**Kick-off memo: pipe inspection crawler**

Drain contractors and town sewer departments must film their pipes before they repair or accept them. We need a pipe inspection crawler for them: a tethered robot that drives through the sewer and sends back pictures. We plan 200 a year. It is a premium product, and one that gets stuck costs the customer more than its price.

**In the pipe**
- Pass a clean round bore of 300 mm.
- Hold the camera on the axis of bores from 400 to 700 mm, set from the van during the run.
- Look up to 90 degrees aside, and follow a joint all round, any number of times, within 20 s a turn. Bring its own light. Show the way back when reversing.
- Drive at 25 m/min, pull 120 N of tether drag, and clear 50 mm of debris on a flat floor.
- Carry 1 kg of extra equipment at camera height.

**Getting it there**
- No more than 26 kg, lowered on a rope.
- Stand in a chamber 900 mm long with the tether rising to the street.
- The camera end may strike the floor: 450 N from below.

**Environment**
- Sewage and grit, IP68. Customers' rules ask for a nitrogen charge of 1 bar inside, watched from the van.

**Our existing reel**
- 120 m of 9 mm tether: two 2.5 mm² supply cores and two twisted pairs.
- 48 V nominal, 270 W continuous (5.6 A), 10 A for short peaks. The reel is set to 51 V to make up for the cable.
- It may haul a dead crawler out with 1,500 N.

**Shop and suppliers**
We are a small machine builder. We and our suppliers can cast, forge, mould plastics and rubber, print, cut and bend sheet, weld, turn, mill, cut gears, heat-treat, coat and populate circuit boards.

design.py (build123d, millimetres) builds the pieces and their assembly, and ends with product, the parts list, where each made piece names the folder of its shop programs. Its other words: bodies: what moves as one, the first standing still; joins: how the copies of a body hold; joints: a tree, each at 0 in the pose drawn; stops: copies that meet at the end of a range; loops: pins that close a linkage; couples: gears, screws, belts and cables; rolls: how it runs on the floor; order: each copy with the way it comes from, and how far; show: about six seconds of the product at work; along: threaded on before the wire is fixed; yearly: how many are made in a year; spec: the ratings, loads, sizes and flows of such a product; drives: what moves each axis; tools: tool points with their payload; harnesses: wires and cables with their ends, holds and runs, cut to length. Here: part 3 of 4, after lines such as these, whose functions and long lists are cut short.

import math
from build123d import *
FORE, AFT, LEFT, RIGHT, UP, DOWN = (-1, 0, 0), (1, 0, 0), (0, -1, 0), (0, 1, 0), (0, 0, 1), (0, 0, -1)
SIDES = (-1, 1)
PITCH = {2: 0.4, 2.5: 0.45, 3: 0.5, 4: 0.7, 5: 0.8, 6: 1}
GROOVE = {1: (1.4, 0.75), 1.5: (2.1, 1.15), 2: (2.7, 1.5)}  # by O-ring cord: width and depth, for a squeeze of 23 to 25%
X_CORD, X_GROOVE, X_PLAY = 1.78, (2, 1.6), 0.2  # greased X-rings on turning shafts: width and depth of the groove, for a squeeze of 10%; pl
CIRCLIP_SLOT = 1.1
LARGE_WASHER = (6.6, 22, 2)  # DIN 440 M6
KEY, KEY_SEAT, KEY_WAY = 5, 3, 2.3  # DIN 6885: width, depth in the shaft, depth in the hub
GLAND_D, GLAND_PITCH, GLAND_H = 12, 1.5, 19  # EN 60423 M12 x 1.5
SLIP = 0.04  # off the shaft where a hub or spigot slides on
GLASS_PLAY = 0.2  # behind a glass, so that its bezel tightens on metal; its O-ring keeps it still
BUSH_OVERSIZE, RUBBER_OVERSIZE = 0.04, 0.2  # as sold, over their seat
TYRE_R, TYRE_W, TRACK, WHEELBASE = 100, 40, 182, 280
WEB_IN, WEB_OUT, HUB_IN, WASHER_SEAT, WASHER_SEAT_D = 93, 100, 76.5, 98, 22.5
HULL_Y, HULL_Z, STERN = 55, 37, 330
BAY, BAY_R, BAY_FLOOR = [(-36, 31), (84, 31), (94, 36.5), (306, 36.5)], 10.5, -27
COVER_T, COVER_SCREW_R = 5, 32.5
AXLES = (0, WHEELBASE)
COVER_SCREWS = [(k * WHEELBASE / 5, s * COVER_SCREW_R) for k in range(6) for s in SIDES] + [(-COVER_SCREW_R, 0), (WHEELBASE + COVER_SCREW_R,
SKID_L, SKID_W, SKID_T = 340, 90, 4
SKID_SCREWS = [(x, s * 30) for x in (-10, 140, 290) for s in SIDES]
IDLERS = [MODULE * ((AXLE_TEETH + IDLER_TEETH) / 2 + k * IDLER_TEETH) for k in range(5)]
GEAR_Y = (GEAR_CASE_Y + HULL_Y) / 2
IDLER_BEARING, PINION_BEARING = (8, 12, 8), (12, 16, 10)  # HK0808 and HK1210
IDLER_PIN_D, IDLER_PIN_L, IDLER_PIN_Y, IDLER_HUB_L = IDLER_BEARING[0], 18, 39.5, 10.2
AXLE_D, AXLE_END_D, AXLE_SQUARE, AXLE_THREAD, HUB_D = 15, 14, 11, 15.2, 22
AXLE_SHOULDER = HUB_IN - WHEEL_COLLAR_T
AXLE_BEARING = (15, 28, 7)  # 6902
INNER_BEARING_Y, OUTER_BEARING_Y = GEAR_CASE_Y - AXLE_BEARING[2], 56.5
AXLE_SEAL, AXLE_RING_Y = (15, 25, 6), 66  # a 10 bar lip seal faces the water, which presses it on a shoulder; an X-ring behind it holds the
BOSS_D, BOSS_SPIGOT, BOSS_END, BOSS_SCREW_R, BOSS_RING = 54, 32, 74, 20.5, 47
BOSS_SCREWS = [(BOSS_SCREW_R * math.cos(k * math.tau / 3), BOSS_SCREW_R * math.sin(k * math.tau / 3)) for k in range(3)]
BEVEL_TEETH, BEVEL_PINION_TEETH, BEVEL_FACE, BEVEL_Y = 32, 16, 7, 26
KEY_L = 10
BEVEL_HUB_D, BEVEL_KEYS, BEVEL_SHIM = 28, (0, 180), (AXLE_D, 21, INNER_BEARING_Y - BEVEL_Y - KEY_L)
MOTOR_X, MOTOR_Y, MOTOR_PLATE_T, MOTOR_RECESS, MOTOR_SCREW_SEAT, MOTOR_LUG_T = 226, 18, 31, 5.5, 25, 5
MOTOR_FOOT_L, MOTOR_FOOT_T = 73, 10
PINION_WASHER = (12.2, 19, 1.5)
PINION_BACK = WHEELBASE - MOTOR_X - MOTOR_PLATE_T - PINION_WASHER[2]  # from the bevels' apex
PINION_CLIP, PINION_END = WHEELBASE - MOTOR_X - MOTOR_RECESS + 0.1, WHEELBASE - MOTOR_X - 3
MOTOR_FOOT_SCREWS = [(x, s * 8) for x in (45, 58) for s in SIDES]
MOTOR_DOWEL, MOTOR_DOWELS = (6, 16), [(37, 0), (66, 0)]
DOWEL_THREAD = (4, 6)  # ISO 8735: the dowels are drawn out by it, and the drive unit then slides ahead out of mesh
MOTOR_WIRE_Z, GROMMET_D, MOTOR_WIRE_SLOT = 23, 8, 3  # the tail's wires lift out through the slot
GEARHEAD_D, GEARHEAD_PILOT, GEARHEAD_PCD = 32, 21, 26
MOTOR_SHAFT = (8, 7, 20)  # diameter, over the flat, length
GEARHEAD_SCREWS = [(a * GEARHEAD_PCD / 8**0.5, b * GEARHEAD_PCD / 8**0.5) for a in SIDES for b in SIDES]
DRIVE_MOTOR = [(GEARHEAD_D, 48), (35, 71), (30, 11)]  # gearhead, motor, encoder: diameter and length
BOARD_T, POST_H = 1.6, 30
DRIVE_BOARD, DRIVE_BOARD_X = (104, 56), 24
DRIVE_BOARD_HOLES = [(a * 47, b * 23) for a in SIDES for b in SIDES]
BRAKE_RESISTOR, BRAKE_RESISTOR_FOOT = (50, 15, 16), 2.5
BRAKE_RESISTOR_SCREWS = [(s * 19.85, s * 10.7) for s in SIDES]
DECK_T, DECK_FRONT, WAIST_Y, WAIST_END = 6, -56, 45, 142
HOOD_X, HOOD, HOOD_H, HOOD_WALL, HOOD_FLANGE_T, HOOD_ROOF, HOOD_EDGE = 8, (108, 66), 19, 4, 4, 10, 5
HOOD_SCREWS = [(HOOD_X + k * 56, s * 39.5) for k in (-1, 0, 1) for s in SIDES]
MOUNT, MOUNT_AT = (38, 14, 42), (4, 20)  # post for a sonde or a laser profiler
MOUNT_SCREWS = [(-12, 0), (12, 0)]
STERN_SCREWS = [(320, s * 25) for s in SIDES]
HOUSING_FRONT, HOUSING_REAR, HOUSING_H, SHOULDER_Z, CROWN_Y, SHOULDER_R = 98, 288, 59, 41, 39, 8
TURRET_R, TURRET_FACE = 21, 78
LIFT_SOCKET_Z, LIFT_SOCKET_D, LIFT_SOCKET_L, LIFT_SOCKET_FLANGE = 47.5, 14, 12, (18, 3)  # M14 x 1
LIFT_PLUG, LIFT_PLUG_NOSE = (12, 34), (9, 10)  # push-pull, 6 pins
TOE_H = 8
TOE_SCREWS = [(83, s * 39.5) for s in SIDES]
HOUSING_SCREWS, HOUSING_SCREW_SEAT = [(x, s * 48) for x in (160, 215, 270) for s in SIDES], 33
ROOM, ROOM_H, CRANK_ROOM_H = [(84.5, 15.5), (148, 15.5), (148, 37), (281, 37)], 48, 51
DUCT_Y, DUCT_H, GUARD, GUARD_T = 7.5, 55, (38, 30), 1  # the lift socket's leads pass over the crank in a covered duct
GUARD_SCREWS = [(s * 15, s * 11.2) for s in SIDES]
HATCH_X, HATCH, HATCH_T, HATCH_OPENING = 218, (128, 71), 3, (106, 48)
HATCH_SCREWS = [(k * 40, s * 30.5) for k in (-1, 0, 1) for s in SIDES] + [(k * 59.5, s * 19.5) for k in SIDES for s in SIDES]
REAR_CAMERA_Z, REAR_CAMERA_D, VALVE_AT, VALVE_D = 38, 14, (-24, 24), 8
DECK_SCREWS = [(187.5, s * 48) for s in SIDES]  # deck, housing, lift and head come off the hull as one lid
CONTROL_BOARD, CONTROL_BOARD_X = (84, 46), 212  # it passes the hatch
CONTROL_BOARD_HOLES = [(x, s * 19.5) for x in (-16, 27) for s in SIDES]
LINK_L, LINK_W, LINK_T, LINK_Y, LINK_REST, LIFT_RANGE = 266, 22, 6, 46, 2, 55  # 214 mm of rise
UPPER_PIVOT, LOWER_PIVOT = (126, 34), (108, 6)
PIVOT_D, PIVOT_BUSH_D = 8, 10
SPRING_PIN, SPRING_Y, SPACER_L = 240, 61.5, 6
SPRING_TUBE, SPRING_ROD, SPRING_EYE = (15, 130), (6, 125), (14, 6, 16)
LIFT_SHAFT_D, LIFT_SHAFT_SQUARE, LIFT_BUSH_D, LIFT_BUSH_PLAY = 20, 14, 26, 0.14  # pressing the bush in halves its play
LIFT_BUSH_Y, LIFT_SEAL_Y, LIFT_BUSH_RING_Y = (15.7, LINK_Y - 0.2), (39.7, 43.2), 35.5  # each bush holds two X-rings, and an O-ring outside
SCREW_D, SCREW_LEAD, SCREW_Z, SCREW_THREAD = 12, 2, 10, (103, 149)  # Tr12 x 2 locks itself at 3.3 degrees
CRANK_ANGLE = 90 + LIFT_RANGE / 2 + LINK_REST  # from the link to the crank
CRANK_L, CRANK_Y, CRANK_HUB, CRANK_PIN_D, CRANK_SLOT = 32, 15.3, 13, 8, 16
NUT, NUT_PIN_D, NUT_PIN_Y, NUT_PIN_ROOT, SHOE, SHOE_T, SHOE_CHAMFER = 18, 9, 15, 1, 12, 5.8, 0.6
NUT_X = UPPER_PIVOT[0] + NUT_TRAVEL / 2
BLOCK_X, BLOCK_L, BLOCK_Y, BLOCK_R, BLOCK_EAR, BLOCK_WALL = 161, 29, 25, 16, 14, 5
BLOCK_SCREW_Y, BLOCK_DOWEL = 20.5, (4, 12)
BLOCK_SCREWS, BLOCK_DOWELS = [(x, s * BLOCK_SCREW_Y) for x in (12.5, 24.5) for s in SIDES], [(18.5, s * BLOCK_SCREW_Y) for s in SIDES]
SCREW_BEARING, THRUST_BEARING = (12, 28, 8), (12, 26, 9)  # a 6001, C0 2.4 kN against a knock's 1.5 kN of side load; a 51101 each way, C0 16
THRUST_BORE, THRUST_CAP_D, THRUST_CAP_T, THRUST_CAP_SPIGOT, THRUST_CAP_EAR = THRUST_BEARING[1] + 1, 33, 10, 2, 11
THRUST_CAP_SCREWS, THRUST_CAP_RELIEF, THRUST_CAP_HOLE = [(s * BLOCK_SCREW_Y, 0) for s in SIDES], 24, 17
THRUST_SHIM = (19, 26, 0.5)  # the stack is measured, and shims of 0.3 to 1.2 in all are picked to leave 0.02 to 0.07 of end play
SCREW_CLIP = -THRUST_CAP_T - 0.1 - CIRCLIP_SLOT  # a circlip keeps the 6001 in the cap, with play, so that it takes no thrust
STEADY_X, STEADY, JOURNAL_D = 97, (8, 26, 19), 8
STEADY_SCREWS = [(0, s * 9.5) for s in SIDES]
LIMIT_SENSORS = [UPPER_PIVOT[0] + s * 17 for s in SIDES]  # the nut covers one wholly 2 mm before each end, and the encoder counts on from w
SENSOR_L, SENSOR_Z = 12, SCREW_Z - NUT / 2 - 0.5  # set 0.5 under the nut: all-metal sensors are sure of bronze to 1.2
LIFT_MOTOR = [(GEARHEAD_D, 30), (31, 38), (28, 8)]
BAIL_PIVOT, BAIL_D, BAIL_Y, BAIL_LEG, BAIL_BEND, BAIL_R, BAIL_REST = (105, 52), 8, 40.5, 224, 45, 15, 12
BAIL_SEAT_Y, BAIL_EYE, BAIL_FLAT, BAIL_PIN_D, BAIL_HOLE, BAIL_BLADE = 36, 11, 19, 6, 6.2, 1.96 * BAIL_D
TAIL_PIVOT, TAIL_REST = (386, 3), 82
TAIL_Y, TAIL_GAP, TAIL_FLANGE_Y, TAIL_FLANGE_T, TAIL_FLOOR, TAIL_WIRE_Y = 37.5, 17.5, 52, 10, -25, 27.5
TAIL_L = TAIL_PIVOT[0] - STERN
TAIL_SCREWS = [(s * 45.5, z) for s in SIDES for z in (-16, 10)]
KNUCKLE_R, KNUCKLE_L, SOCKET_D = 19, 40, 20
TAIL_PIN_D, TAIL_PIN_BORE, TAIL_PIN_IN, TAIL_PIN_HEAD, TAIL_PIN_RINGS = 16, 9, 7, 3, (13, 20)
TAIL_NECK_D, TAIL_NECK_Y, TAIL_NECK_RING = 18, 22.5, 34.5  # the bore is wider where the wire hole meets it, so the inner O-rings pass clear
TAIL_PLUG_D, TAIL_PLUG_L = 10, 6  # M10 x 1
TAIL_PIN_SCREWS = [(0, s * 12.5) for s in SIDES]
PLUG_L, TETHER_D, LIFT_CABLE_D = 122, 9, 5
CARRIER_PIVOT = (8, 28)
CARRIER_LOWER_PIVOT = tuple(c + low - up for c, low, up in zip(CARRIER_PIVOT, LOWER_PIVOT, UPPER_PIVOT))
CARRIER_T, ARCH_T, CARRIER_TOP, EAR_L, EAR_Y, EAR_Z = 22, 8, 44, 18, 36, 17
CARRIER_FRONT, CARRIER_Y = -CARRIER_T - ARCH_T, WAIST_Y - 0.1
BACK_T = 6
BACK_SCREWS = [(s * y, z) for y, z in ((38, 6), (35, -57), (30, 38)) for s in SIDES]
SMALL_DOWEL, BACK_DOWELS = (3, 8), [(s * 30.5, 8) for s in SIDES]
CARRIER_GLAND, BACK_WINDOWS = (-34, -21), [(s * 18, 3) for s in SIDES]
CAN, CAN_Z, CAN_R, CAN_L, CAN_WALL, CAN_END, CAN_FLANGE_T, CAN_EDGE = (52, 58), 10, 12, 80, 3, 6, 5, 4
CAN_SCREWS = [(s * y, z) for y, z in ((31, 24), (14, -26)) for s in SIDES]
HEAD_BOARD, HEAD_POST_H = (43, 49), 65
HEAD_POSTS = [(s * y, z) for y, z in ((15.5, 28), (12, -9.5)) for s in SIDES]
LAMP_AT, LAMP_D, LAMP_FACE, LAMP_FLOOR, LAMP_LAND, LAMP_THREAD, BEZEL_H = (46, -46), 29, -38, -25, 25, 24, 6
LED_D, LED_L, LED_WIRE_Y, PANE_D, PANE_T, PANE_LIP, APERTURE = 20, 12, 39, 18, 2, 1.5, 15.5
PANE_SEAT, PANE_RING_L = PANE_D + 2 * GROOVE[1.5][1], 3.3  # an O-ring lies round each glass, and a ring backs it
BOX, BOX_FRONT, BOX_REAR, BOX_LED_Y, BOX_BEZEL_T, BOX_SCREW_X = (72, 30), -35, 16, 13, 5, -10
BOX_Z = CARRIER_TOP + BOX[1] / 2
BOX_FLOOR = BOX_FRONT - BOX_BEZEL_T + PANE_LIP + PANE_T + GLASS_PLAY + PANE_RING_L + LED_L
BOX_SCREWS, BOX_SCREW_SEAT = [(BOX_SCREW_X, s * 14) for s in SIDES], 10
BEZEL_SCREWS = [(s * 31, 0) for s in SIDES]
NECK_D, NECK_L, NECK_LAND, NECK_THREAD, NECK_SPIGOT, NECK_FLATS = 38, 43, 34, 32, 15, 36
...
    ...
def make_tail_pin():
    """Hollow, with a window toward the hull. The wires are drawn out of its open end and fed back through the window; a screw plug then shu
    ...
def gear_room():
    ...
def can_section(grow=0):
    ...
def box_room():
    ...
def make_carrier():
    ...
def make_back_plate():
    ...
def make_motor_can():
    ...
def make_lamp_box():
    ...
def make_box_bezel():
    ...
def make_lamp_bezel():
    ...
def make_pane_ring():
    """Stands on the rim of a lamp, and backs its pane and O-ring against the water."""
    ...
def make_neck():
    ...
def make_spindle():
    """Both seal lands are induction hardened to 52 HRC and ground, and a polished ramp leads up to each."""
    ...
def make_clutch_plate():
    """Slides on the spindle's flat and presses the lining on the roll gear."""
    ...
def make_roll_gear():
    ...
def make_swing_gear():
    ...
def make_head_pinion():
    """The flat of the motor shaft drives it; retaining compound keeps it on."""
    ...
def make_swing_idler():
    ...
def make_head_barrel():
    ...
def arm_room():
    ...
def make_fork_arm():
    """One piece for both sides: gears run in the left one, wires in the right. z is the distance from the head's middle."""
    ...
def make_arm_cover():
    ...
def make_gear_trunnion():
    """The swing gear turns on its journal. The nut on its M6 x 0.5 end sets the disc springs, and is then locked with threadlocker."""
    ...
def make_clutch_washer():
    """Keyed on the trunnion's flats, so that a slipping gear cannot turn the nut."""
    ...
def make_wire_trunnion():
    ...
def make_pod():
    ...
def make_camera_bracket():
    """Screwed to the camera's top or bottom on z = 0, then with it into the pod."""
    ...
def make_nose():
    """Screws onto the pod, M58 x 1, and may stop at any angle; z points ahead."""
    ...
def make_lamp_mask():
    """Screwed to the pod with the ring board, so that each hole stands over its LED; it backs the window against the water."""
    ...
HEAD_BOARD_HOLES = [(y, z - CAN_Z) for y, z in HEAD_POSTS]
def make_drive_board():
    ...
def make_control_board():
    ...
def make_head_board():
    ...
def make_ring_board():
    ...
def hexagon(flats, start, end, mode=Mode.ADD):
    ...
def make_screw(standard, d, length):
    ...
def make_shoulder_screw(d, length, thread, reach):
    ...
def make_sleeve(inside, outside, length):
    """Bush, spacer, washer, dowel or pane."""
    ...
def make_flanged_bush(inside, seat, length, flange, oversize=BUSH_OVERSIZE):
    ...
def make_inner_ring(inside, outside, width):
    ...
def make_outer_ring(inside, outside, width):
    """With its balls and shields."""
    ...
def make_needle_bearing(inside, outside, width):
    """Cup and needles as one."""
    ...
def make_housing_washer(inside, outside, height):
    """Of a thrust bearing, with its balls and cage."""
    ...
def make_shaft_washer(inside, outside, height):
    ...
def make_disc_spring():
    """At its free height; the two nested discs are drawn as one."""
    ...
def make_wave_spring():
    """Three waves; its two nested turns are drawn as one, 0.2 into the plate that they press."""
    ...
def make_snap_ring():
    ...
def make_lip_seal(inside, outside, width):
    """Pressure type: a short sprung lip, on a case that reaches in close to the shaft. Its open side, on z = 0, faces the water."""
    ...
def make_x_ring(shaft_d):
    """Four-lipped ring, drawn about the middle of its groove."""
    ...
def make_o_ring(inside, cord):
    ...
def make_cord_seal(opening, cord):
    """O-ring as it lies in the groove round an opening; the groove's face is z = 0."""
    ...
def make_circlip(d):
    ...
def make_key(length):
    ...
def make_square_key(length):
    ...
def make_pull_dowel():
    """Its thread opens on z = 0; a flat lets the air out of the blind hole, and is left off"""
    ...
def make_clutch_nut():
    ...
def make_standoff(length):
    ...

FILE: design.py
def make_gearmotor(stages, pilot, shaft, screws, thread):
    """The mounting face lies on z = 0, the shaft points to +z."""
    with BuildPart() as case:
        z = 0
        for d, length in stages:
            turned([(0, z), (d / 2, z, 0.3), (d / 2, z - length, 0.3), (0, z - length)])
            z -= length
        Cylinder((pilot - SLIP) / 2, 2, align=STAND)
        bore([at((0, 0, 2))], shaft[0] + 0.1, 9)
        bore(level(screws, 0), thread, 2.4 * thread)
    return case.part


def make_motor_shaft(d, over_flat, length):
    with BuildPart() as shaft:
        turned([(0, -7), (d / 2, -7), (d / 2, length, 0.3), (0, length)])
        flat(over_flat - d / 2, 3, length)
    return shaft.part

def make_bevel_wheel():
    back, end = 12.8, BEVEL_Y + KEY_L - MOTOR_Y
    with BuildPart() as wheel:
        bevel_gear(BEVEL_TEETH, BEVEL_PINION_TEETH, BEVEL_Y - MOTOR_Y, [(BEVEL_HUB_D / 2, back), (BEVEL_HUB_D / 2, end, 0.5), (AXLE_D / 2, end, 0.3)])
        for angle in BEVEL_KEYS:
            keyway(AXLE_D, 0, end, angle)
    return wheel.part


def make_bevel_pinion():
    """Its shank carries the 670 N of the mesh, and floats on the flat of the gearhead's shaft, which gives torque only."""
    r, shoulder, (d, over_flat, length) = PINION_BEARING[0] / 2, 8.2, MOTOR_SHAFT
    with BuildPart() as pinion:
        bevel_gear(BEVEL_PINION_TEETH, BEVEL_TEETH, 14.3, [(shoulder, PINION_BACK - 0.7), (shoulder, PINION_BACK), (r, PINION_BACK),
                                                           *clip_notch(2 * r, PINION_CLIP + CIRCLIP_SLOT / 2), (r, PINION_END, 0.4), (0, PINION_END)])
        d_bore(d + SLIP, over_flat - (d - SLIP) / 2, WHEELBASE - MOTOR_X - length - 1, PINION_END)
    return pinion.part


def spring_eye():
    d, thick, reach = SPRING_EYE
    prism(pear(d / 2, 4, reach - 2), "Z", -thick / 2, thick / 2)
    bore([at((0, 0, thick / 2))], PIVOT_D + 0.1, thick)


def make_spring_tube():
    (d, length), reach = SPRING_TUBE, SPRING_EYE[2]
    with BuildPart() as tube:
        turned([(0, reach), (d / 2, reach, -3), (d / 2, reach + length, -1.5), (0, reach + length)], Axis.X)
        bore([at((reach + length, 0, 0), AFT)], SPRING_ROD[0] + 0.1, length - 6)
        spring_eye()
    return tube.part


def make_spring_rod():
    with BuildPart() as rod:
        boss([at((SPRING_EYE[2], 0, 0), AFT)], SPRING_ROD[0] - 0.02, SPRING_ROD[1])
        spring_eye()
    return rod.part


def make_gland():
    with BuildPart() as gland:
        turned([(0, -6), (GLAND_D / 2, -6), (GLAND_D / 2, 13), (6.8, 13), (6.8, GLAND_H, -3), (0, GLAND_H)])
        hexagon(14, 0, 4.6)
        hexagon(14, 7, 14)
        bore([at((0, 0, GLAND_H))], LIFT_CABLE_D, GLAND_H)
        bore([at((0, 0, -6), DOWN)], 8, 14)
    return gland.part


def make_lift_socket():
    (flange, face), (nose, depth) = LIFT_SOCKET_FLANGE, LIFT_PLUG_NOSE
    r = nose / 2 + 0.02
    with BuildPart() as socket:
        turned([(0, -LIFT_SOCKET_L), (LIFT_SOCKET_D / 2, -LIFT_SOCKET_L, 0.6), (LIFT_SOCKET_D / 2, 0), (flange / 2, 0), (flange / 2, face, 0.8), (r, face, 0.3),
                *notch(r, face - depth / 2, -2, -0.5), (r, face - depth), (0, face - depth)])
        for s in SIDES:
            flat(s * (flange / 2 - 1), 1, face)
    return socket.part


def make_lift_plug():
    """Its latch is drawn as a ring"""
    (d, length), (nose, depth) = LIFT_PLUG, LIFT_PLUG_NOSE
    latch = [(nose / 2, -depth / 2 - 0.9), (nose / 2 + 0.4, -depth / 2 + 0.4), (nose / 2 + 0.4, -depth / 2 + 1), (nose / 2, -depth / 2 + 1)]
    with BuildPart() as plug:
        turned([(0, -1), (nose / 2 - 0.5, -1), (nose / 2 - 0.5, -depth), (nose / 2, -depth), *latch, (nose / 2, 0), (d / 2, 0, 0.5),
                *[p for z in (6, 9, 12, 15) for p in notch(d / 2, z, 1, 0.4)], (d / 2, 24, 0.5), (4.5, 24), (3.5, length), (0, length)])
    return plug.part


def make_wire_clip():
    with BuildPart() as clip:
        Box(5, 5, 4, align=STAND)
        Cylinder(SWING_PIN_D / 2, 4, align=SINK)  # its barbs are left off
        bore([at((2.5, 0, 2), AFT)], 2.6, 5)
    return clip.part


def make_fill_valve():
    with BuildPart() as valve:
        turned([(0, -6), (VALVE_D / 2, -6, 0.5), (VALVE_D / 2, 3), (4.8, 3), (4.8, 10, 1), (0, 10)])
        hexagon(11, 0, 3)
    return valve.part


def make_tail_plug():
    with BuildPart() as plug:
        turned([(0, -TAIL_PLUG_L), (TAIL_PLUG_D / 2, -TAIL_PLUG_L, 0.6), (TAIL_PLUG_D / 2, 0), (7, 0), (7, 3, 0.5), (0, 3)])
        hexagon(5, -2, 3, CUT)
    return plug.part


def make_brake_resistor():
    with BuildPart() as resistor:
        Box(*BRAKE_RESISTOR, align=STAND)
        for centre in BRAKE_RESISTOR_SCREWS:
            prism(pad((10, 8), 1, centre), "Z", 0, BRAKE_RESISTOR_FOOT)
        bore(level(BRAKE_RESISTOR_SCREWS, BRAKE_RESISTOR_FOOT), 3.2, BRAKE_RESISTOR_FOOT)
    return resistor.part


def make_limit_sensor():
    with BuildPart() as sensor:
        boss([at((0, 0, SENSOR_Z), DOWN)], 5, SENSOR_L)
        hexagon(8, -DECK_T - 2.5, -DECK_T)
    return sensor.part


def make_rear_camera():
    with BuildPart() as camera:
        turned([(0, -14), (REAR_CAMERA_D / 2, -14, 0.5), (REAR_CAMERA_D / 2, 0), (10, 0), (10, 5, 1), (6, 5), (5, 4), (0, 4)])
    return camera.part


def make_tail_socket():
    with BuildPart() as socket:
        turned([(0, -10), (SOCKET_D / 2, -10, 0.6), (SOCKET_D / 2, 0), (16, 0), (16, 3), (13, 3), (13, 17, 0.6), (0, 17)])
    return socket.part


def make_tether_plug():
    with BuildPart() as plug:
        turned([(0, 15), (13, 15), (13, 0), (18, 0, 1), (18, 20, 2), (15, 20), (14, 62), (12, 78, -8), (8, 88), (8, PLUG_L - 6), (6, PLUG_L), (0, PLUG_L)])
    return plug.part


def make_led_module():
    with BuildPart() as lamp:
        turned([(0, 0), (LED_D / 2, 0), (LED_D / 2, LED_L), (LED_D / 2 - 1, LED_L), (3, 4), (0, 6)])
    return lamp.part


def make_slip_ring_body():
    with BuildPart() as capsule:
        Cylinder(SLIP_RING[0] / 2, SLIP_RING[1], align=SINK)
        bore([at((0, 0, 0))], SLIP_STUB[0] + 0.1, 15)
    return capsule.part


def make_slip_ring_stub():
    with BuildPart() as stub:
        boss([at((0, 0, -15))], SLIP_STUB[0], 15 + SLIP_STUB[1])
    return stub.part


def make_zoom_camera():
    with BuildPart() as camera:
        prism(pad(CAMERA, 1), "X", CAMERA_FRONT, CAMERA_REAR)
        turned([(0, CAMERA_FRONT), (LENS_D / 2, CAMERA_FRONT), (LENS_D / 2, LENS_FRONT), (9.5, LENS_FRONT), (8.5, LENS_FRONT + 1.5), (0, LENS_FRONT + 0.5)], Axis.X)
        bore(CAMERA_HOLES, 2, CAMERA_HOLE_L)
    return camera.part


# ---- Standard parts by their use; screws are A2-70 stainless, and go in with medium threadlocker, as do neck, nose and bezels
SCREWS = {
    "Cover screw": ("ISO10642", 3, 10), "Carrier screw": ("ISO10642", 3, 10), "Wheel screw": ("ISO7380", 6, 16), "Skid screw": ("ISO10642", 4, 10),
    "Drive motor screw": ("ISO4762", 3, 30), "Resistor screw": ("ISO4762", 3, 8), "Motor plate screw": ("ISO4762", 4, 16), "Board screw": ("ISO4762", 3, 6),
    "Stern screw": ("ISO7380", 4, 12), "Hood screw": ("ISO7380", 4, 16), "Toe screw": ("ISO4762", 4, 20), "Housing screw": ("ISO4762", 4, 45),
    "Post screw": ("ISO4762", 4, 45), "Hatch screw": ("ISO10642", 3, 8), "Lift motor screw": ("ISO10642", 3, 10), "Block screw": ("ISO4762", 4, 20),
    "Guard screw": ("ISO7380", 3, 5), "Steady screw": ("ISO4762", 3, 25), "Shaft screw": ("ISO7380", 6, 12), "Tail screw": ("ISO4762", 5, 20),
    "Tail pin screw": ("ISO10642", 3, 8), "Back screw": ("ISO4762", 3, 12), "Can screw": ("ISO4762", 3, 16), "Box screw": ("ISO4762", 3, 30),
    "Bezel screw": ("ISO10642", 3, 10), "Head motor screw": ("ISO10642", 2, 6), "Camera screw": ("ISO10642", 2, 8), "Spindle screw": ("ISO10642", 3, 10),
    "Arm screw": ("ISO10642", 2.5, 20), "Arm cover screw": ("ISO10642", 2.5, 8), "Trunnion set screw": ("ISO4026", 3, 6), "Pod screw": ("ISO4762", 2, 12),
    "Deck screw": ("ISO10642", 4, 12), "Thrust cap screw": ("ISO10642", 4, 16), "Mask screw": ("ISO10642", 2, 10),
}
# Shoulder and thread, each by diameter and length
PIVOTS = {"Carrier pivot": (PIVOT_D, 7.5, 6, 8), "Base pivot": (PIVOT_D, 20, 6, 9), "Spring pivot": (PIVOT_D, 13, 6, 6), "Bail pivot": (BAIL_PIN_D, 4.5, 5, 8)}
O_RINGS = {"Carrier O-ring": (BOSS_RING, 1.5), "Tail O-ring": (13.5, 1.5), "Box O-ring": (7, 1.5), "Lamp O-ring": (23.5, 1), "Neck O-ring": (31.5, 1.5),
           "Spindle O-ring": (41.5, 1.5), "Arm O-ring": (ARM_RING, 1.5), "Trunnion O-ring": (7.5, 1), "Nose O-ring": (57.5, 1.5), "Lift bush O-ring": (23.5, 1.5),
           "Tail neck O-ring": (15.5, 1.5), "Pane O-ring": (PANE_D, 1.5), "Window O-ring": (WINDOW_D, 1.5)}
X_RINGS = {"Axle X-ring": 15.6, "Lift seal": 20.35, "Roll X-ring": 20.35, "Swing X-ring": 10.2}  # free bore: a little over the shaft's, as a turning seal wants
CORDS = {"Cover seal": (gear_case, 1.5), "Deck seal": (bay, 2), "Hood seal": (hood_room, 1.5), "Housing seal": (housing_room, 1.5), "Hatch seal": (hatch_opening, 1.5),
         "Tail seal": (tail_channel, 1.5), "Back seal": (gear_room, 1.5), "Can seal": (lambda: can_section(-CAN_WALL), 1.5), "Bezel seal": (box_room, 1), "Arm seal": (arm_room, 1)}
BEARINGS = {"Axle bearing": ("BEARING 6902", AXLE_BEARING), "Screw bearing": ("BEARING 6001", SCREW_BEARING), "Roll bearing": ("BEARING 6804", ROLL_BEARING),
            "Roll tail bearing": ("BEARING 6803", ROLL_TAIL_BEARING), "Swing bearing": ("thin section ball bearing 6700, 10 x 15 x 4", SWING_BEARING)}

# ---- Places, as the crawler stands with its lift folded
HULL = Pos(0, 0, TYRE_R)
DECK = HULL * Pos(0, 0, HULL_Z + DECK_T)
TAIL = HULL * Pos(TAIL_PIVOT[0], 0, TAIL_PIVOT[1])
KNUCKLE = TAIL * Rot(0, 90 - TAIL_REST, 0)
BAIL = DECK * Pos(BAIL_PIVOT[0], 0, BAIL_PIVOT[1]) * Rot(0, -BAIL_REST, 0)
UPPER, LOWER = (DECK * at((x, 0, z), RIGHT, FORE) * Rot(0, 0, LINK_REST) for x, z in (UPPER_PIVOT, LOWER_PIVOT))
CRANK = UPPER * Rot(0, 0, -CRANK_ANGLE) * Rot(90, 0, 0)
LIFT_BUSHES = [DECK * place for place in flank([UPPER_PIVOT], 0)]
BLOCK = DECK * Pos(BLOCK_X, 0, SCREW_Z)
SCREW = BLOCK * at((0, 0, 0), AFT, UP)
THRUST_CAP = BLOCK * at((0, 0, 0), FORE)
THRUSTS = [BLOCK * at((THRUST_CAP_SPIGOT + THRUST_SHIM[2], 0, 0), AFT), BLOCK * at((BLOCK_L - BLOCK_WALL, 0, 0), FORE)]
SHOES = [DECK * at((NUT_X, s * (NUT / 2 + 0.2), SCREW_Z), (0, s, 0), tuple(CRANK.x_axis.direction)) for s in SIDES]
CARRIER = Pos((UPPER * Pos(LINK_L, 0, 0)).position) * Pos(-CARRIER_PIVOT[0], 0, -CARRIER_PIVOT[1])
LAMP_BOX = CARRIER * Pos(0, 0, BOX_Z)
NECK = CARRIER * at((CARRIER_FRONT, 0, 0), AFT)
SPINDLE = CARRIER * at((SPINDLE_X, 0, 0), AFT, UP)
HEAD = CARRIER * Pos(SPINDLE_X - BARREL_REAR, 0, 0)
WHEELS = [HULL * at((x, 0, 0), (0, s, 0), FORE) for s in SIDES for x in AXLES]  # left front, left rear, right front, right rear
BOSSES = [HULL * place for place in flank([(x, 0) for x in AXLES], 0)]
IDLER_AXES = [HULL * at((x, 0, 0), (0, s, 0), FORE) for s in SIDES for x in IDLERS]
DRIVE_MOTORS = [HULL * at((MOTOR_X, s * MOTOR_Y, 0), AFT, UP) for s in SIDES]
DRIVE_SHAFTS = [motor * Rot(0, 0, 180 / BEVEL_PINION_TEETH) for motor in DRIVE_MOTORS]
PINIONS = [shaft * at((0, 0, WHEELBASE - MOTOR_X), DOWN) for shaft in DRIVE_SHAFTS]
SPRING_WAY = ((UPPER * Pos(SPRING_PIN, 0, 0)).position - LOWER.position).normalized()
SPRING_TUBES = [at((LOWER * Pos(0, 0, s * SPRING_Y)).position, RIGHT, tuple(SPRING_WAY)) for s in SIDES]
SPRING_RODS = [at((UPPER * Pos(SPRING_PIN, 0, s * SPRING_Y)).position, RIGHT, tuple(-SPRING_WAY)) for s in SIDES]
TAIL_PINS = [TAIL * place for place in flank([(0, 0)], 0)]
ARMS = [HEAD * place for place in flank([(0, 0)], 0)]
LAMPS = [CARRIER * at((LAMP_FACE, s * LAMP_AT[0], LAMP_AT[1]), FORE) for s in SIDES]
LEDS = [lamp * Pos(0, 0, LAMP_FACE - LAMP_FLOOR) for lamp in LAMPS] + [LAMP_BOX * at((BOX_FLOOR, s * BOX_LED_Y, 0), FORE) for s in SIDES]
PANES = [led * Pos(0, 0, LED_L + PANE_RING_L + GLASS_PLAY) for led in LEDS]
RING_PCB = HEAD * at((POD_FACE, 0, 0), FORE)
WINDOW = RING_PCB * Pos(0, 0, BOARD_T + MASK_T + GLASS_PLAY)
HEAD_MOTORS = [CARRIER * at((HEAD_MOTOR_WALL, 0, ROLL_MOTOR_Z), FORE, UP), ARMS[0] * Pos(SWING_MOTOR_X, 0, ARM_FLOOR - HEAD_MOTOR_WALL)]  # roll, swing
HEAD_SHAFTS = [motor * Rot(0, 0, 90) for motor in HEAD_MOTORS]
LIFT_SOCKET, GLAND = DECK * at((TURRET_FACE, 0, LIFT_SOCKET_Z), FORE), CARRIER * at((BACK_T, *CARRIER_GLAND), AFT, UP)
WIRE_GUARD = DECK * Pos(UPPER_PIVOT[0], 0, CRANK_ROOM_H - GUARD_T)
GROMMETS = [HULL * at((BAY[-1][0], 0, TAIL_PIVOT[1]), FORE), HULL * at((MOTOR_X + MOTOR_PLATE_T, 0, MOTOR_WIRE_Z), AFT)]
WIRE_CLIP = ARMS[1] * Pos(SWING_IDLERS[1], 0, ARM_FLOOR)
DRIVE_PCB = HULL * Pos(DRIVE_BOARD_X, 0, BAY_FLOOR + POST_H)
RESISTOR = HULL * Pos(DRIVE_BOARD_X, 0, BAY_FLOOR)
CONTROL_PCB = DECK * Pos(CONTROL_BOARD_X, 0, POST_H)
HEAD_PCB = CARRIER * at((BACK_T + HEAD_POST_H + BOARD_T, 0, CAN_Z), FORE, LEFT)


def each(frames, places):
    """Every place in every frame; a number is a step along the frame's z."""
    listed = lambda v: v if isinstance(v, list) else [v]
    return [frame * (place if isinstance(place, Location) else Pos(0, 0, place)) for frame in listed(frames) for place in listed(places)]


def copies(piece, frames, places=0):
    return [place * piece for place in each(frames, places)]


def screws(name, frames, places=0):
    return copies(make_screw(*SCREWS[name]), frames, places)


def o_rings(name, frames, places=0):
    return copies(make_o_ring(*O_RINGS[name]), frames, places)


def cords(name, frames, places=0):
    opening, cord = CORDS[name]
    return copies(make_cord_seal(opening(), cord), frames, places)


if __name__ == "__main__":
    sunk = GROOVE[1.5][1] - 0.75  # an O-ring's middle, under the face of its groove
    link_sides = [-LINK_Y - LINK_T, LINK_Y]
    inward = lambda points, y: [place * Rot(180, 0, 0) for place in flank(points, y)]
    key_at = lambda z: Pos(AXLE_D / 2 - KEY_SEAT, 0, z)
    axle_bearings = [INNER_BEARING_Y, OUTER_BEARING_Y]
    spring_pins = [at((SPRING_PIN, 0, 0), (0, 0, s)) for s in SIDES]
    assembly = Compound(children=[
        HULL * make_hull(),  # Hull-1
        *copies(make_side_cover(), HULL, flank([(0, 0)], HULL_Y)),  # Side cover
        *cords("Cover seal", HULL, flank([(0, 0)], HULL_Y)),  # Cover seal
        *screws("Cover screw", HULL, flank(COVER_SCREWS, HULL_Y + COVER_T)),  # Cover screw
        *copies(make_seal_carrier(), BOSSES),  # Seal carrier
        *o_rings("Carrier O-ring", BOSSES, HULL_Y + COVER_T + sunk),  # Carrier O-ring
        *screws("Carrier screw", BOSSES, level(BOSS_SCREWS, HULL_Y, DOWN)),  # Carrier screw
        *copies(make_lip_seal(*AXLE_SEAL), BOSSES, BOSS_END),  # Axle seal
        *copies(make_x_ring(AXLE_D), BOSSES, AXLE_RING_Y),  # Axle X-ring
        *copies(make_inner_ring(*AXLE_BEARING), WHEELS, axle_bearings),  # Axle bearing inner
        *copies(make_outer_ring(*AXLE_BEARING), WHEELS, axle_bearings),  # Axle bearing outer
        *copies(make_front_axle(), WHEELS[::2]),  # Front axle
        *copies(make_rear_axle(), WHEELS[1::2]),  # Rear axle
        *copies(make_axle_gear(), WHEELS, GEAR_Y),  # Axle gear
        *copies(make_key(KEY_L), WHEELS, key_at(GEAR_Y)),  # Gear key
        *copies(make_square_key(KEY_L), WHEELS[1::2], [Rot(0, 0, angle) * key_at(BEVEL_Y) for angle in BEVEL_KEYS]),  # Bevel key
        *copies(make_sleeve(*BEVEL_SHIM), WHEELS[1::2], BEVEL_Y + KEY_L),  # Bevel shim
        *copies(make_circlip(AXLE_D), [wheel * Pos(0, 0, y - 1) for wheel, y in zip(WHEELS, 2 * [INNER_BEARING_Y, BEVEL_Y])]),  # Axle circlip
        *copies(make_idler(), IDLER_AXES, GEAR_Y),  # Idler
        *copies(make_needle_bearing(*IDLER_BEARING), IDLER_AXES, GEAR_Y - IDLER_BEARING[2] / 2),  # Idler bearing
        *copies(make_sleeve(0, IDLER_PIN_D, IDLER_PIN_L), IDLER_AXES, IDLER_PIN_Y),  # Idler pin
        *copies(make_bevel_wheel(), WHEELS[1::2], MOTOR_Y),  # Bevel wheel
        *copies(make_bevel_pinion(), PINIONS),  # Bevel pinion
        *copies(make_needle_bearing(*PINION_BEARING), DRIVE_MOTORS, [MOTOR_RECESS + 0.4, MOTOR_PLATE_T - PINION_BEARING[2] - 0.4]),  # Pinion bearing
        *copies(make_sleeve(*PINION_WASHER), DRIVE_MOTORS, MOTOR_PLATE_T),  # Pinion washer
        *copies(make_circlip(PINION_BEARING[0]), PINIONS, PINION_CLIP),  # Pinion circlip
        *copies(make_gearmotor(DRIVE_MOTOR, GEARHEAD_PILOT, MOTOR_SHAFT, GEARHEAD_SCREWS, 3), DRIVE_MOTORS),  # Drive motor
        *copies(make_motor_shaft(*MOTOR_SHAFT), DRIVE_SHAFTS),  # Drive motor shaft
        *screws("Drive motor screw", DRIVE_MOTORS, level(GEARHEAD_SCREWS, MOTOR_SCREW_SEAT)),  # Drive motor screw
        HULL * Pos(MOTOR_X, 0, 0) * make_motor_plate(),  # Motor plate-1
        *screws("Motor plate screw", HULL, level(shifted(MOTOR_FOOT_SCREWS, MOTOR_X), BAY_FLOOR + MOTOR_FOOT_T)),  # Motor plate screw
        *copies(make_pull_dowel(), HULL, level(shifted(MOTOR_DOWELS, MOTOR_X), BAY_FLOOR + MOTOR_FOOT_T, DOWN)),  # Motor dowel
        RESISTOR * make_brake_resistor(),  # Brake resistor-1
        *screws("Resistor screw", RESISTOR, level(BRAKE_RESISTOR_SCREWS, BRAKE_RESISTOR_FOOT)),  # Resistor screw
        *copies(make_flanged_bush(3, GROMMET_D, 6, 11, RUBBER_OVERSIZE), GROMMETS),  # Grommet
        *copies(make_rim(), WHEELS),  # Rim
        *copies(make_tyre(), WHEELS, TRACK / 2),  # Tyre
        *copies(make_wheel_collar(), WHEELS, AXLE_SHOULDER),  # Wheel collar
        *copies(make_sleeve(*LARGE_WASHER), WHEELS, WASHER_SEAT),  # Wheel washer
        *screws("Wheel screw", WHEELS, WASHER_SEAT + 2),  # Wheel screw
        HULL * at((0, 0, -HULL_Z), DOWN) * make_skid(),  # Skid-1
        *screws("Skid screw", HULL, level(SKID_SCREWS, -HULL_Z - SKID_T, DOWN)),  # Skid screw
        DRIVE_PCB * make_drive_board(),  # Drive board-1
        CONTROL_PCB * make_control_board(),  # Control board-1
        HEAD_PCB * make_head_board(),  # Head board-1
        *copies(make_standoff(POST_H), each(DRIVE_PCB, level(DRIVE_BOARD_HOLES, 0)) + each(CONTROL_PCB, level(CONTROL_BOARD_HOLES, 0)), -POST_H),  # Standoff
        *copies(make_standoff(HEAD_POST_H), CARRIER, across(HEAD_POSTS, BACK_T, AFT)),  # Long standoff
        *screws("Board screw", each(DRIVE_PCB, level(DRIVE_BOARD_HOLES, BOARD_T)) + each(CONTROL_PCB, level(CONTROL_BOARD_HOLES, BOARD_T))
                + each(HEAD_PCB, level(HEAD_BOARD_HOLES, 0, DOWN))),  # Board screw
        DECK * make_deck(),  # Deck-1
        *cords("Deck seal", HULL, HULL_Z),  # Deck seal
        *screws("Stern screw", DECK, level(STERN_SCREWS, 0)),  # Stern screw
        DECK * make_hood(),  # Hood-1
        *cords("Hood seal", DECK, at((0, 0, 0), DOWN)),  # Hood seal
        *screws("Hood screw", DECK, level(HOOD_SCREWS, HOOD_FLANGE_T)),  # Hood screw
        DECK * Pos(*MOUNT_AT, HOOD_H) * make_accessory_post(),  # Accessory post-1
        *screws("Post screw", DECK * Pos(*MOUNT_AT, HOOD_H), level(MOUNT_SCREWS, MOUNT[2] - 3)),  # Post screw
        DECK * make_rear_housing(),  # Rear housing-1
        *cords("Housing seal", DECK, at((0, 0, 0), DOWN)),  # Housing seal
        *screws("Housing screw", DECK, level(HOUSING_SCREWS, HOUSING_SCREW_SEAT)),  # Housing screw
        *screws("Toe screw", DECK, level(TOE_SCREWS, TOE_H)),  # Toe screw
        *screws("Deck screw", DECK, level(DECK_SCREWS, -DECK_T, DOWN)),  # Deck screw
        DECK * Pos(HATCH_X, 0, HOUSING_H) * make_hatch(),  # Hatch-1
        *cords("Hatch seal", DECK, at((HATCH_X, 0, HOUSING_H), DOWN)),  # Hatch seal
        *screws("Hatch screw", DECK, level(shifted(HATCH_SCREWS, HATCH_X), HOUSING_H + HATCH_T)),  # Hatch screw
        DECK * at((HOUSING_REAR, 0, REAR_CAMERA_Z), AFT) * make_rear_camera(),  # Rear camera-1
        *copies(make_fill_valve(), [DECK * at((HOUSING_REAR, *VALVE_AT), AFT), CARRIER * at((BACK_T + CAN_L, 0, CAN_Z), AFT)]),  # Fill valve
        GLAND * make_gland(),  # Gland-1
        LIFT_SOCKET * make_lift_socket(),  # Lift socket-1
        *copies(make_lift_plug(), LIFT_SOCKET, LIFT_SOCKET_FLANGE[1]),  # Lift plug
        WIRE_GUARD * make_wire_guard(),  # Wire guard-1
        *screws("Guard screw", WIRE_GUARD, level(GUARD_SCREWS, 0, DOWN)),  # Guard screw
        BLOCK * make_bearing_block(),  # Bearing block-1
        *screws("Block screw", BLOCK, level(BLOCK_SCREWS, BLOCK_EAR - SCREW_Z)),  # Block screw
        *copies(make_sleeve(0, *BLOCK_DOWEL), BLOCK, level(BLOCK_DOWELS, -SCREW_Z - DECK_T)),  # Block dowel
        SCREW * make_lift_screw(),  # Lift screw-1

        *copies(make_inner_ring(*SCREW_BEARING), THRUST_CAP, THRUST_CAP_T - SCREW_BEARING[2]),  # Screw bearing inner
        *copies(make_outer_ring(*SCREW_BEARING), THRUST_CAP, THRUST_CAP_T - SCREW_BEARING[2]),  # Screw bearing outer
        *copies(make_circlip(SCREW_D), SCREW, SCREW_CLIP),  # Lift circlip
        *copies(make_housing_washer(*THRUST_BEARING), THRUSTS),  # Thrust bearing outer
        *copies(make_shaft_washer(*THRUST_BEARING), THRUSTS),  # Thrust bearing inner
        THRUST_CAP * make_thrust_cap(),  # Thrust cap-1
        *screws("Thrust cap screw", THRUST_CAP, level(THRUST_CAP_SCREWS, THRUST_CAP_T)),  # Thrust cap screw
        *copies(make_sleeve(*THRUST_SHIM), SCREW, THRUST_CAP_SPIGOT),  # Thrust shim
        *copies(make_gearmotor(LIFT_MOTOR, GEARHEAD_PILOT, MOTOR_SHAFT, GEARHEAD_SCREWS, 3), SCREW, at((0, 0, BLOCK_L), DOWN)),  # Lift motor
        *copies(make_motor_shaft(*MOTOR_SHAFT), SCREW, at((0, 0, BLOCK_L), DOWN)),  # Lift motor shaft
        *screws("Lift motor screw", BLOCK, across(GEARHEAD_SCREWS, BLOCK_L - BLOCK_WALL, FORE)),  # Lift motor screw
        DECK * Pos(NUT_X, 0, SCREW_Z) * make_lift_nut(),  # Lift nut-1
        *copies(make_crank_shoe(), SHOES),  # Crank shoe
        DECK * Pos(STEADY_X, 0, 0) * make_steady(),  # Steady-1
        DECK * at((STEADY_X + STEADY[0] / 2, 0, SCREW_Z), AFT) * make_flanged_bush(JOURNAL_D, PIVOT_BUSH_D, 7.5, 15),  # Steady bush-1
        *screws("Steady screw", DECK, level(shifted(STEADY_SCREWS, STEADY_X), STEADY[2])),  # Steady screw
        *copies(make_limit_sensor(), DECK, level([(x, 0) for x in LIMIT_SENSORS], 0)),  # Limit sensor
        CRANK * make_crank(),  # Crank-1
        CRANK * at((-CRANK_HUB, 0, 0), AFT) * make_sleeve(0, CRANK_PIN_D, 2 * CRANK_HUB),  # Crank pin-1
        UPPER * Rot(0, 0, 90 - CRANK_ANGLE) * make_lift_shaft(),  # Lift shaft-1
        *copies(make_lift_bush(), LIFT_BUSHES),  # Lift bush
        *copies(make_x_ring(LIFT_SHAFT_D - SLIP), LIFT_BUSHES, list(LIFT_SEAL_Y)),  # Lift seal
        *o_rings("Lift bush O-ring", LIFT_BUSHES, LIFT_BUSH_RING_Y),  # Lift bush O-ring
        *copies(make_upper_link(), UPPER, link_sides),  # Upper link
        *copies(make_sleeve(*LARGE_WASHER), DECK, flank([UPPER_PIVOT], LINK_Y + LINK_T)),  # Shaft washer
        *screws("Shaft screw", DECK, flank([UPPER_PIVOT], LINK_Y + LINK_T + 2)),  # Shaft screw
        *copies(make_lower_link(), LOWER, link_sides),  # Lower link
        *copies(make_flanged_bush(PIVOT_D, PIVOT_BUSH_D, 5.5, 15),
                each(DECK, inward([LOWER_PIVOT], LINK_Y)) + each(CARRIER, inward([CARRIER_LOWER_PIVOT], LINK_Y) + inward([CARRIER_PIVOT], LINK_Y))),  # Pivot bush
        *copies(make_shoulder_screw(*PIVOTS["Carrier pivot"]), CARRIER, flank([CARRIER_LOWER_PIVOT], CARRIER_Y) + flank([CARRIER_PIVOT], CARRIER_Y)),  # Carrier pivot
        *copies(make_shoulder_screw(*PIVOTS["Base pivot"]), DECK, flank([LOWER_PIVOT], WAIST_Y)),  # Base pivot
        *copies(make_shoulder_screw(*PIVOTS["Spring pivot"]), each(UPPER, spring_pins), LINK_Y + LINK_T),  # Spring pivot
        *copies(make_sleeve(PIVOT_D + 0.2, 14, SPACER_L), each(DECK, flank([LOWER_PIVOT], 0)) + each(UPPER, spring_pins), LINK_Y + LINK_T + 0.3),  # Eye spacer
        *copies(make_spring_tube(), SPRING_TUBES),  # Gas spring tube
        *copies(make_spring_rod(), SPRING_RODS),  # Gas spring rod
        BAIL * make_bail(),  # Bail-1
        *copies(make_shoulder_screw(*PIVOTS["Bail pivot"]), DECK, flank([BAIL_PIVOT], BAIL_SEAT_Y)),  # Bail pivot
        TAIL * make_tail_bracket(),  # Tail bracket-1
        *cords("Tail seal", TAIL, at((-TAIL_L, 0, 0), FORE)),  # Tail seal
        *screws("Tail screw", TAIL, across(TAIL_SCREWS, TAIL_FLANGE_T - TAIL_L, AFT)),  # Tail screw
        *copies(make_tail_pin(), TAIL_PINS),  # Tail pin
        *o_rings("Tail O-ring", TAIL_PINS, list(TAIL_PIN_RINGS)),  # Tail O-ring
        *o_rings("Tail neck O-ring", TAIL_PINS, TAIL_NECK_RING),  # Tail neck O-ring
        *copies(make_tail_plug(), TAIL_PINS, TAIL_Y + TAIL_PIN_HEAD),  # Screw plug
        *screws("Tail pin screw", TAIL_PINS, level(TAIL_PIN_SCREWS, TAIL_Y + TAIL_PIN_HEAD)),  # Tail pin screw
        KNUCKLE * make_knuckle(),  # Knuckle-1
        *copies(make_tail_socket(), KNUCKLE, KNUCKLE_L),  # Tail socket
        *copies(make_tether_plug(), KNUCKLE, KNUCKLE_L + 3),  # Tether plug
        CARRIER * make_carrier(),  # Carrier-1
        CARRIER * make_back_plate(),  # Back plate-1
        *copies(make_sleeve(0, *SMALL_DOWEL), CARRIER, across(BACK_DOWELS, -SMALL_DOWEL[1] / 2, AFT)),  # Back dowel
        *cords("Back seal", CARRIER, at((0, 0, 0), AFT)),  # Back seal
        *screws("Back screw", CARRIER, across(BACK_SCREWS, BACK_T, AFT)),  # Back screw
        CARRIER * Pos(BACK_T, 0, 0) * make_motor_can(),  # Motor can-1
        *cords("Can seal", CARRIER, at((BACK_T, 0, 0), FORE, LEFT)),  # Can seal
        *screws("Can screw", CARRIER, across(CAN_SCREWS, BACK_T + CAN_FLANGE_T, AFT)),  # Can screw
        LAMP_BOX * make_lamp_box(),  # Lamp box-1
        *o_rings("Box O-ring", CARRIER, Pos(BOX_SCREW_X, 0, CARRIER_TOP + sunk)),  # Box O-ring
        *screws("Box screw", LAMP_BOX, level(BOX_SCREWS, BOX_SCREW_SEAT)),  # Box screw
        LAMP_BOX * at((BOX_FRONT, 0, 0), FORE) * make_box_bezel(),  # Box bezel-1
        *cords("Bezel seal", LAMP_BOX, at((BOX_FRONT, 0, 0), FORE)),  # Bezel seal
        *screws("Bezel screw", LAMP_BOX, across(BEZEL_SCREWS, BOX_FRONT - BOX_BEZEL_T, FORE)),  # Bezel screw
        *copies(make_lamp_bezel(), LAMPS),  # Lamp bezel
        *o_rings("Lamp O-ring", LAMPS, -1.8),  # Lamp O-ring
        *copies(make_led_module(), LEDS),  # LED module
        *copies(make_sleeve(0, PANE_D, PANE_T), PANES),  # Lamp pane
        *o_rings("Pane O-ring", PANES, PANE_T / 2),  # Pane O-ring
        *copies(make_pane_ring(), LEDS, LED_L),  # Pane ring
        NECK * make_neck(),  # Neck-1
        *o_rings("Neck O-ring", NECK, 3),  # Neck O-ring
        NECK * at((0, 0, -NECK_L), DOWN) * make_lip_seal(*ROLL_SEAL),  # Roll seal-1
        *copies(make_x_ring(ROLL_BEARING[0]), NECK, sum(NECK_WALL) / 2),  # Roll X-ring
        SPINDLE * make_spindle(),  # Spindle-1
        *copies(make_inner_ring(*ROLL_BEARING), SPINDLE, SPINDLE_SHOULDER),  # Roll bearing inner
        *copies(make_outer_ring(*ROLL_BEARING), SPINDLE, SPINDLE_SHOULDER),  # Roll bearing outer
        *copies(make_inner_ring(*ROLL_TAIL_BEARING), SPINDLE, SPINDLE_CLIP - ROLL_TAIL_BEARING[2]),  # Roll tail bearing inner
        *copies(make_outer_ring(*ROLL_TAIL_BEARING), SPINDLE, SPINDLE_CLIP - ROLL_TAIL_BEARING[2]),  # Roll tail bearing outer
        *copies(make_circlip(ROLL_TAIL_BEARING[0]), SPINDLE, SPINDLE_CLIP),  # Spindle circlip
        *copies(make_sleeve(*ROLL_SHIM), SPINDLE, SPINDLE_CLIP + 1),  # Roll clutch shim
        *copies(make_wave_spring(), SPINDLE, CLUTCH_PLATE_Z - ROLL_SPRING[2]),  # Roll clutch spring
        *copies(make_clutch_plate(), SPINDLE, CLUTCH_PLATE_Z),  # Clutch plate
        *copies(make_sleeve(ROLL_TAIL_BEARING[0] + 0.2, ROLL_CLUTCH_D, LINING_T), SPINDLE, ROLL_GEAR_Z - LINING_T),  # Roll clutch lining
        *copies(make_roll_gear(), SPINDLE, ROLL_GEAR_Z),  # Roll gear
        *copies(make_snap_ring(), SPINDLE, ROLL_GEAR_Z + ROLL_GEAR_WEB),  # Snap ring
        *copies(make_slip_ring_body(), SPINDLE, SPINDLE_L),  # Slip ring body
        *copies(make_slip_ring_stub(), SPINDLE, SPINDLE_L),  # Slip ring stub
        CARRIER * at((BACK_T, 0, 0), AFT) * make_flanged_bush(SLIP_STUB[0] - RUBBER_OVERSIZE, STUB_GROMMET_D, 6, 17, RUBBER_OVERSIZE),  # Stub grommet-1
        *copies(make_gearmotor(HEAD_MOTOR, HEAD_PILOT, HEAD_SHAFT, HEAD_MOTOR_SCREWS, 2), HEAD_MOTORS),  # Head motor
        *copies(make_motor_shaft(*HEAD_SHAFT), HEAD_SHAFTS),  # Head motor shaft
        *copies(make_head_pinion(), HEAD_SHAFTS, HEAD_SHAFT[2] - FINE_W),  # Head pinion
        *screws("Head motor screw", HEAD_MOTORS, level(HEAD_MOTOR_SCREWS, HEAD_MOTOR_WALL)),  # Head motor screw
        HEAD * make_head_barrel(),  # Head barrel-1
        *o_rings("Spindle O-ring", SPINDLE, -3),  # Spindle O-ring
        *screws("Spindle screw", SPINDLE, level(CAP_SCREWS, CAP_T)),  # Spindle screw
        *copies(make_fork_arm(), ARMS),  # Fork arm
        *o_rings("Arm O-ring", ARMS, Pos(SWING_MOTOR_X, 0, ARM_IN + sunk)),  # Arm O-ring
        *copies(make_arm_cover(), ARMS, ARM_OUT),  # Arm cover
        *cords("Arm seal", ARMS, ARM_OUT),  # Arm seal
        *screws("Arm screw", ARMS, level(ARM_SCREWS, ARM_OUT)),  # Arm screw
        *copies(make_sleeve(0, *SMALL_DOWEL), ARMS, level(ARM_DOWELS, ARM_IN - SMALL_DOWEL[1] / 2)),  # Arm dowel
        *copies(make_sleeve(*WIPER), ARMS, ARM_IN + WIPER_RECESS - WIPER[2]),  # Wiper washer
        *copies(make_x_ring(SWING_BEARING[0]), ARMS, ARM_IN + WIPER_RECESS + X_GROOVE[0] / 2),  # Swing X-ring
        *screws("Arm cover screw", ARMS, level(ARM_COVER_SCREWS, ARM_OUT + ARM_COVER_T)),  # Arm cover screw
        *copies(make_inner_ring(*SWING_BEARING), ARMS, ARM_FLOOR - SWING_BEARING[2]),  # Swing bearing inner
        *copies(make_outer_ring(*SWING_BEARING), ARMS, ARM_FLOOR - SWING_BEARING[2]),  # Swing bearing outer
        *copies(make_swing_idler(), ARMS[0], [Pos(x, 0, ARM_FLOOR + 0.15) * Rot(0, 0, a) for x, a in zip(SWING_IDLERS, (90, 0))]),  # Swing idler
        *copies(make_sleeve(0, SWING_PIN_D, SWING_PIN_L), ARMS[0], level([(x, 0) for x in SWING_IDLERS], ARM_OUT - SWING_PIN_L - 0.2)),  # Swing pin
        ARMS[0] * make_gear_trunnion(),  # Gear trunnion-1
        *copies(make_sleeve(SWING_JOURNAL_D + 0.2, SWING_CLUTCH_D, LINING_T), ARMS[0], SWING_FLANGE[1]),  # Swing clutch lining
        *copies(make_swing_gear(), ARMS[0], SWING_GEAR_Z),  # Swing gear
        *copies(make_disc_spring(), ARMS[0], SWING_GEAR_Z + SWING_GEAR_WEB),  # Swing clutch spring
        *copies(make_clutch_washer(), ARMS[0], CLUTCH_WASHER_Z),  # Clutch washer
        *copies(make_clutch_nut(), ARMS[0], CLUTCH_WASHER_Z + CLUTCH_WASHER[1]),  # Clutch nut
        ARMS[1] * make_wire_trunnion(),  # Wire trunnion-1
        ARMS[1] * at((SWING_MOTOR_X, 0, ARM_FLOOR - HEAD_MOTOR_WALL), DOWN) * make_flanged_bush(4, HEAD_PILOT + 0.1, 3.5, 9, RUBBER_OVERSIZE),  # Arm grommet-1
        WIRE_CLIP * make_wire_clip(),  # Cable clip-1
        *o_rings("Trunnion O-ring", ARMS, TRUNNION_RING_Y),  # Trunnion O-ring
        *screws("Trunnion set screw", ARMS, at((-TRUNNION_FLAT - 6, 0, TRUNNION_SET_Y), FORE)),  # Trunnion set screw
        HEAD * make_pod(),  # Pod-1
        HEAD * make_zoom_camera(),  # Zoom camera-1
        *copies(make_camera_bracket(), HEAD, BRACKETS),  # Camera bracket
        *screws("Camera screw", each(HEAD, CAMERA_HOLES), BRACKET[2]),  # Camera screw
        RING_PCB * make_ring_board(),  # Ring board-1
        *copies(make_lamp_mask(), RING_PCB, BOARD_T),  # Lamp mask
        *screws("Mask screw", RING_PCB, level(RING_SCREWS, BOARD_T + MASK_T)),  # Mask screw
        *screws("Pod screw", HEAD, across(CAMERA_SCREWS, CAMERA_FRONT, FORE)),  # Pod screw
        *o_rings("Nose O-ring", HEAD, at((POD_FRONT - 2.2, 0, 0), FORE)),  # Nose O-ring
        HEAD * at((POD_FRONT, 0, 0), FORE) * make_nose(),  # Nose-1
        WINDOW * make_sleeve(0, WINDOW_D, WINDOW_T),  # Window-1
        *o_rings("Window O-ring", WINDOW, WINDOW_T / 2),  # Window O-ring
    ])


# ---- Pieces
def n(name, *numbers):
    return [f"{name}-{k}" for k in numbers]


def run(name, count, first=1):
    return n(name, *range(first, first + count))


def rings(bearing, *numbers):
    return n(f"{bearing} inner", *numbers) + n(f"{bearing} outer", *numbers)


def spot(frame, x=0, y=0, z=0):
    return [round(v, 3) for v in (frame * Pos(x, y, z)).position]


def thread(male, d, pitch, start, end):
    point = lambda p: list(p) if isinstance(p, tuple) else [0, 0, p]
    return {"male": male, "d": d, "pitch": pitch, "from": point(start), "to": point(end)}


def bought(name, material, finish, grams, *threads):
    return {"bought": name, "material": material, "finish": finish, "grams": grams, **({"threads": list(threads)} if threads else {})}


GOLD, STEEL = "#d07c14 anodised aluminium", "stainless steel"
MADE = [
    ("aluminium 6061-T6", GOLD, ["Hull", "Side cover", "Deck", "Hood", "Accessory post", "Rear housing", "Hatch", "Tail bracket", "Carrier", "Back plate", "Motor can",
                                 "Lamp box", "Head barrel", "Fork arm", "Arm cover", "Pod"]),
    ("aluminium 6061-T6", "aluminium", ["Rim", "Motor plate", "Bearing block", "Thrust cap", "Steady", "Pane ring", "Lamp mask", "Camera bracket"]),
    ("stainless steel 304", STEEL, ["Skid", "Lower link", "Bail", "Box bezel", "Wheel collar", "Wire guard", "Clutch washer"]),
    ("stainless steel 1.4462", STEEL, ["Upper link"]),
    ("stainless steel 303", STEEL, ["Seal carrier", "Knuckle", "Tail pin", "Lamp bezel", "Neck", "Clutch plate", "Gear trunnion", "Swing gear", "Wire trunnion", "Nose"]),
    ("stainless steel 420", STEEL, ["Front axle", "Rear axle", "Lift shaft", "Spindle"]),
    ("cast iron", "cast iron", ["Crank shoe"]),
    ("alloy steel 42CrMo4", "blackened steel", ["Axle gear", "Idler", "Crank", "Lift screw"]),
    ("phosphor bronze", "bronze", ["Lift nut"]),
    ("acetal (POM)", "dark grey plastic", ["Lift bush"]),
    ("brass C360", "brass", ["Roll gear", "Head pinion", "Swing idler"]),
    ("FR4", "green plastic", ["Drive board", "Control board", "Head board", "Ring board"]),
]
DRIVE_UNIT = "planetary gear motor 35 mm, 48 V 90 W brushed, 60:1, 112 rpm, 5.4 N m, encoder"
LIFT_UNIT = "planetary gear motor 32 mm, 12 V 12 W, 100:1, 55 rpm, 1.2 N m, encoder"
HEAD_UNIT = "planetary gear motor 16 mm, 12 V 2 W, 850:1, 8 rpm, 0.4 N m, encoder"
GAS_SPRING = "stainless gas spring 6/15, stroke 100, length 265 with screw-on eyes 8.1, 100 N"
SLIP_UNIT = "capsule slip ring 12.5 mm, 15 ways, 1.5 A"
pieces = {
    **{name: {"folder": name.lower().replace(" ", "_"), "material": material, "finish": finish} for material, finish, names in MADE for name in names},
    "Tyre": {"folder": "tyre", "material": "rubber NR", "finish": "black rubber"},
    **{name: {"bought": f"{standard} M{d}x{length}", "finish": "blackened steel" if name == "Wheel screw" else STEEL} for name, (standard, d, length) in SCREWS.items()},
    **{name: {"bought": f"ORING {inside}x{cord}"} for name, (inside, cord) in O_RINGS.items()},
    **{name: bought(f"O-ring, cord {cord} mm, NBR 70, for the {name.lower()}", "rubber NBR", "black rubber", cord) for name, (_, cord) in CORDS.items()},
    **{f"{name} {ring}": {"bought": sold, "material": "bearing steel 100Cr6", "finish": "steel"} for name, (sold, _) in BEARINGS.items() for ring in ("inner", "outer")},
    **{name: bought("rotary shaft seal {} x {} x {}, type BABSL, 10 bar, short lip with stainless spring, FKM".format(*size), "rubber FKM", "black rubber", 6)
       for name, size in (("Axle seal", AXLE_SEAL), ("Roll seal", ROLL_SEAL))},
    **{name: bought(f"X-ring {inside} x {X_CORD} for turning shafts, 10 bar either way, NBR 70", "rubber NBR", "black rubber", 0.2) for name, inside in X_RINGS.items()},
    **{name: bought(f"shaft circlip DIN 471 {d} x 1", "spring steel", "blackened steel", 0.7)
       for name, d in (("Axle circlip", AXLE_D), ("Pinion circlip", PINION_BEARING[0]), ("Lift circlip", SCREW_D), ("Spindle circlip", ROLL_TAIL_BEARING[0]))},
    **{name: bought(f"low head shoulder screw, lengths to order, {d} x {length}, M{size} x {reach}, stainless", "stainless steel 304", STEEL, grams,
                    thread(True, size, PITCH[size], 0, -reach)) for (name, (d, length, size, reach)), grams in zip(PIVOTS.items(), (7, 12, 9, 4))},
    "Gear key": bought("parallel key DIN6885 A 5 x 5 x 10, steel C45", "steel C45", "steel", 1.8),
    "Bevel key": bought("parallel key DIN6885 B 5 x 5 x 10, square ends, steel C45", "steel C45", "steel", 2),
    "Bevel shim": bought("shim ring DIN 988 15 x 21 x 1.5", "spring steel", "steel", 2),
    "Thrust shim": bought("shim ring DIN 988 19 x 26 x 0.5, thickness picked at assembly", "spring steel", "steel", 1),
    "Idler bearing": bought("drawn cup needle bearing HK0808, 8 x 12 x 8", "bearing steel 100Cr6", "steel", 2.7),
    "Pinion bearing": bought("drawn cup needle bearing HK1210, 12 x 16 x 10", "bearing steel 100Cr6", "steel", 4.6),
    "Pinion washer": bought("bronze thrust washer 12.2 x 19 x 1.5", "phosphor bronze", "bronze", 2.2),
    **{f"Thrust bearing {ring}": bought("axial ball bearing 51101, 12 x 26 x 9, greased", "bearing steel 100Cr6", "steel", grams) for ring, grams in (("inner", 8), ("outer", 14))},
    "Motor dowel": bought("hardened pull dowel pin 6 m6 x 16 with M4 inside thread and air flat, ISO 8735", "bearing steel 100Cr6", "steel", 2.8,
                          thread(False, DOWEL_THREAD[0], PITCH[DOWEL_THREAD[0]], 0, DOWEL_THREAD[1])),
    "Block dowel": bought("hardened dowel pin 4 m6 x 12, steel, ISO 8734", "bearing steel 100Cr6", "steel", 1.2),
    **{name: {"bought": "ISO2338 {}x{}".format(*SMALL_DOWEL)} for name in ("Back dowel", "Arm dowel")},
    "Roll clutch shim": bought("shim ring DIN 988 17 x 24 x 1", "spring steel", "steel", 1.8),
    "Roll clutch spring": {**bought(f"nested wave spring washer 18 x 24, two turns of 0.4, free height {ROLL_SPRING_FREE}, 210 N at {ROLL_SPRING[2]}",
                                    "stainless spring steel 301", STEEL, 1.3), "flexible": True},
    "Roll clutch lining": bought("friction washer 17.2 x 25 x 0.5, phenolic", "phenolic laminate", "brown plastic", 0.2),
    "Snap ring": bought("snap ring SW 17, circlip without lugs, for a 17 mm shaft", "spring steel", "blackened steel", 0.9),
    "Swing clutch spring": {**bought(f"nested pair of disc springs 12.5 x 6.2 x 0.35 to DIN 2093 C, 280 N at {SWING_SPRING[2]}", "spring steel", "blackened steel", 0.5),
                            "flexible": True},
    "Clutch nut": bought("thin hexagon nut M6 x 0.5, 8 across flats x 2, brass", "brass", "nickel", 0.5, thread(False, SWING_JOURNAL_D, CLUTCH_PITCH, 0, CLUTCH_NUT[1])),
    "Wiper washer": bought("PTFE washer 10.2 x 20 x 1", "PTFE", "white plastic", 0.5),
    "Swing clutch lining": bought("friction washer 6.2 x 18 x 0.5, phenolic", "phenolic laminate", "brown plastic", 0.2),
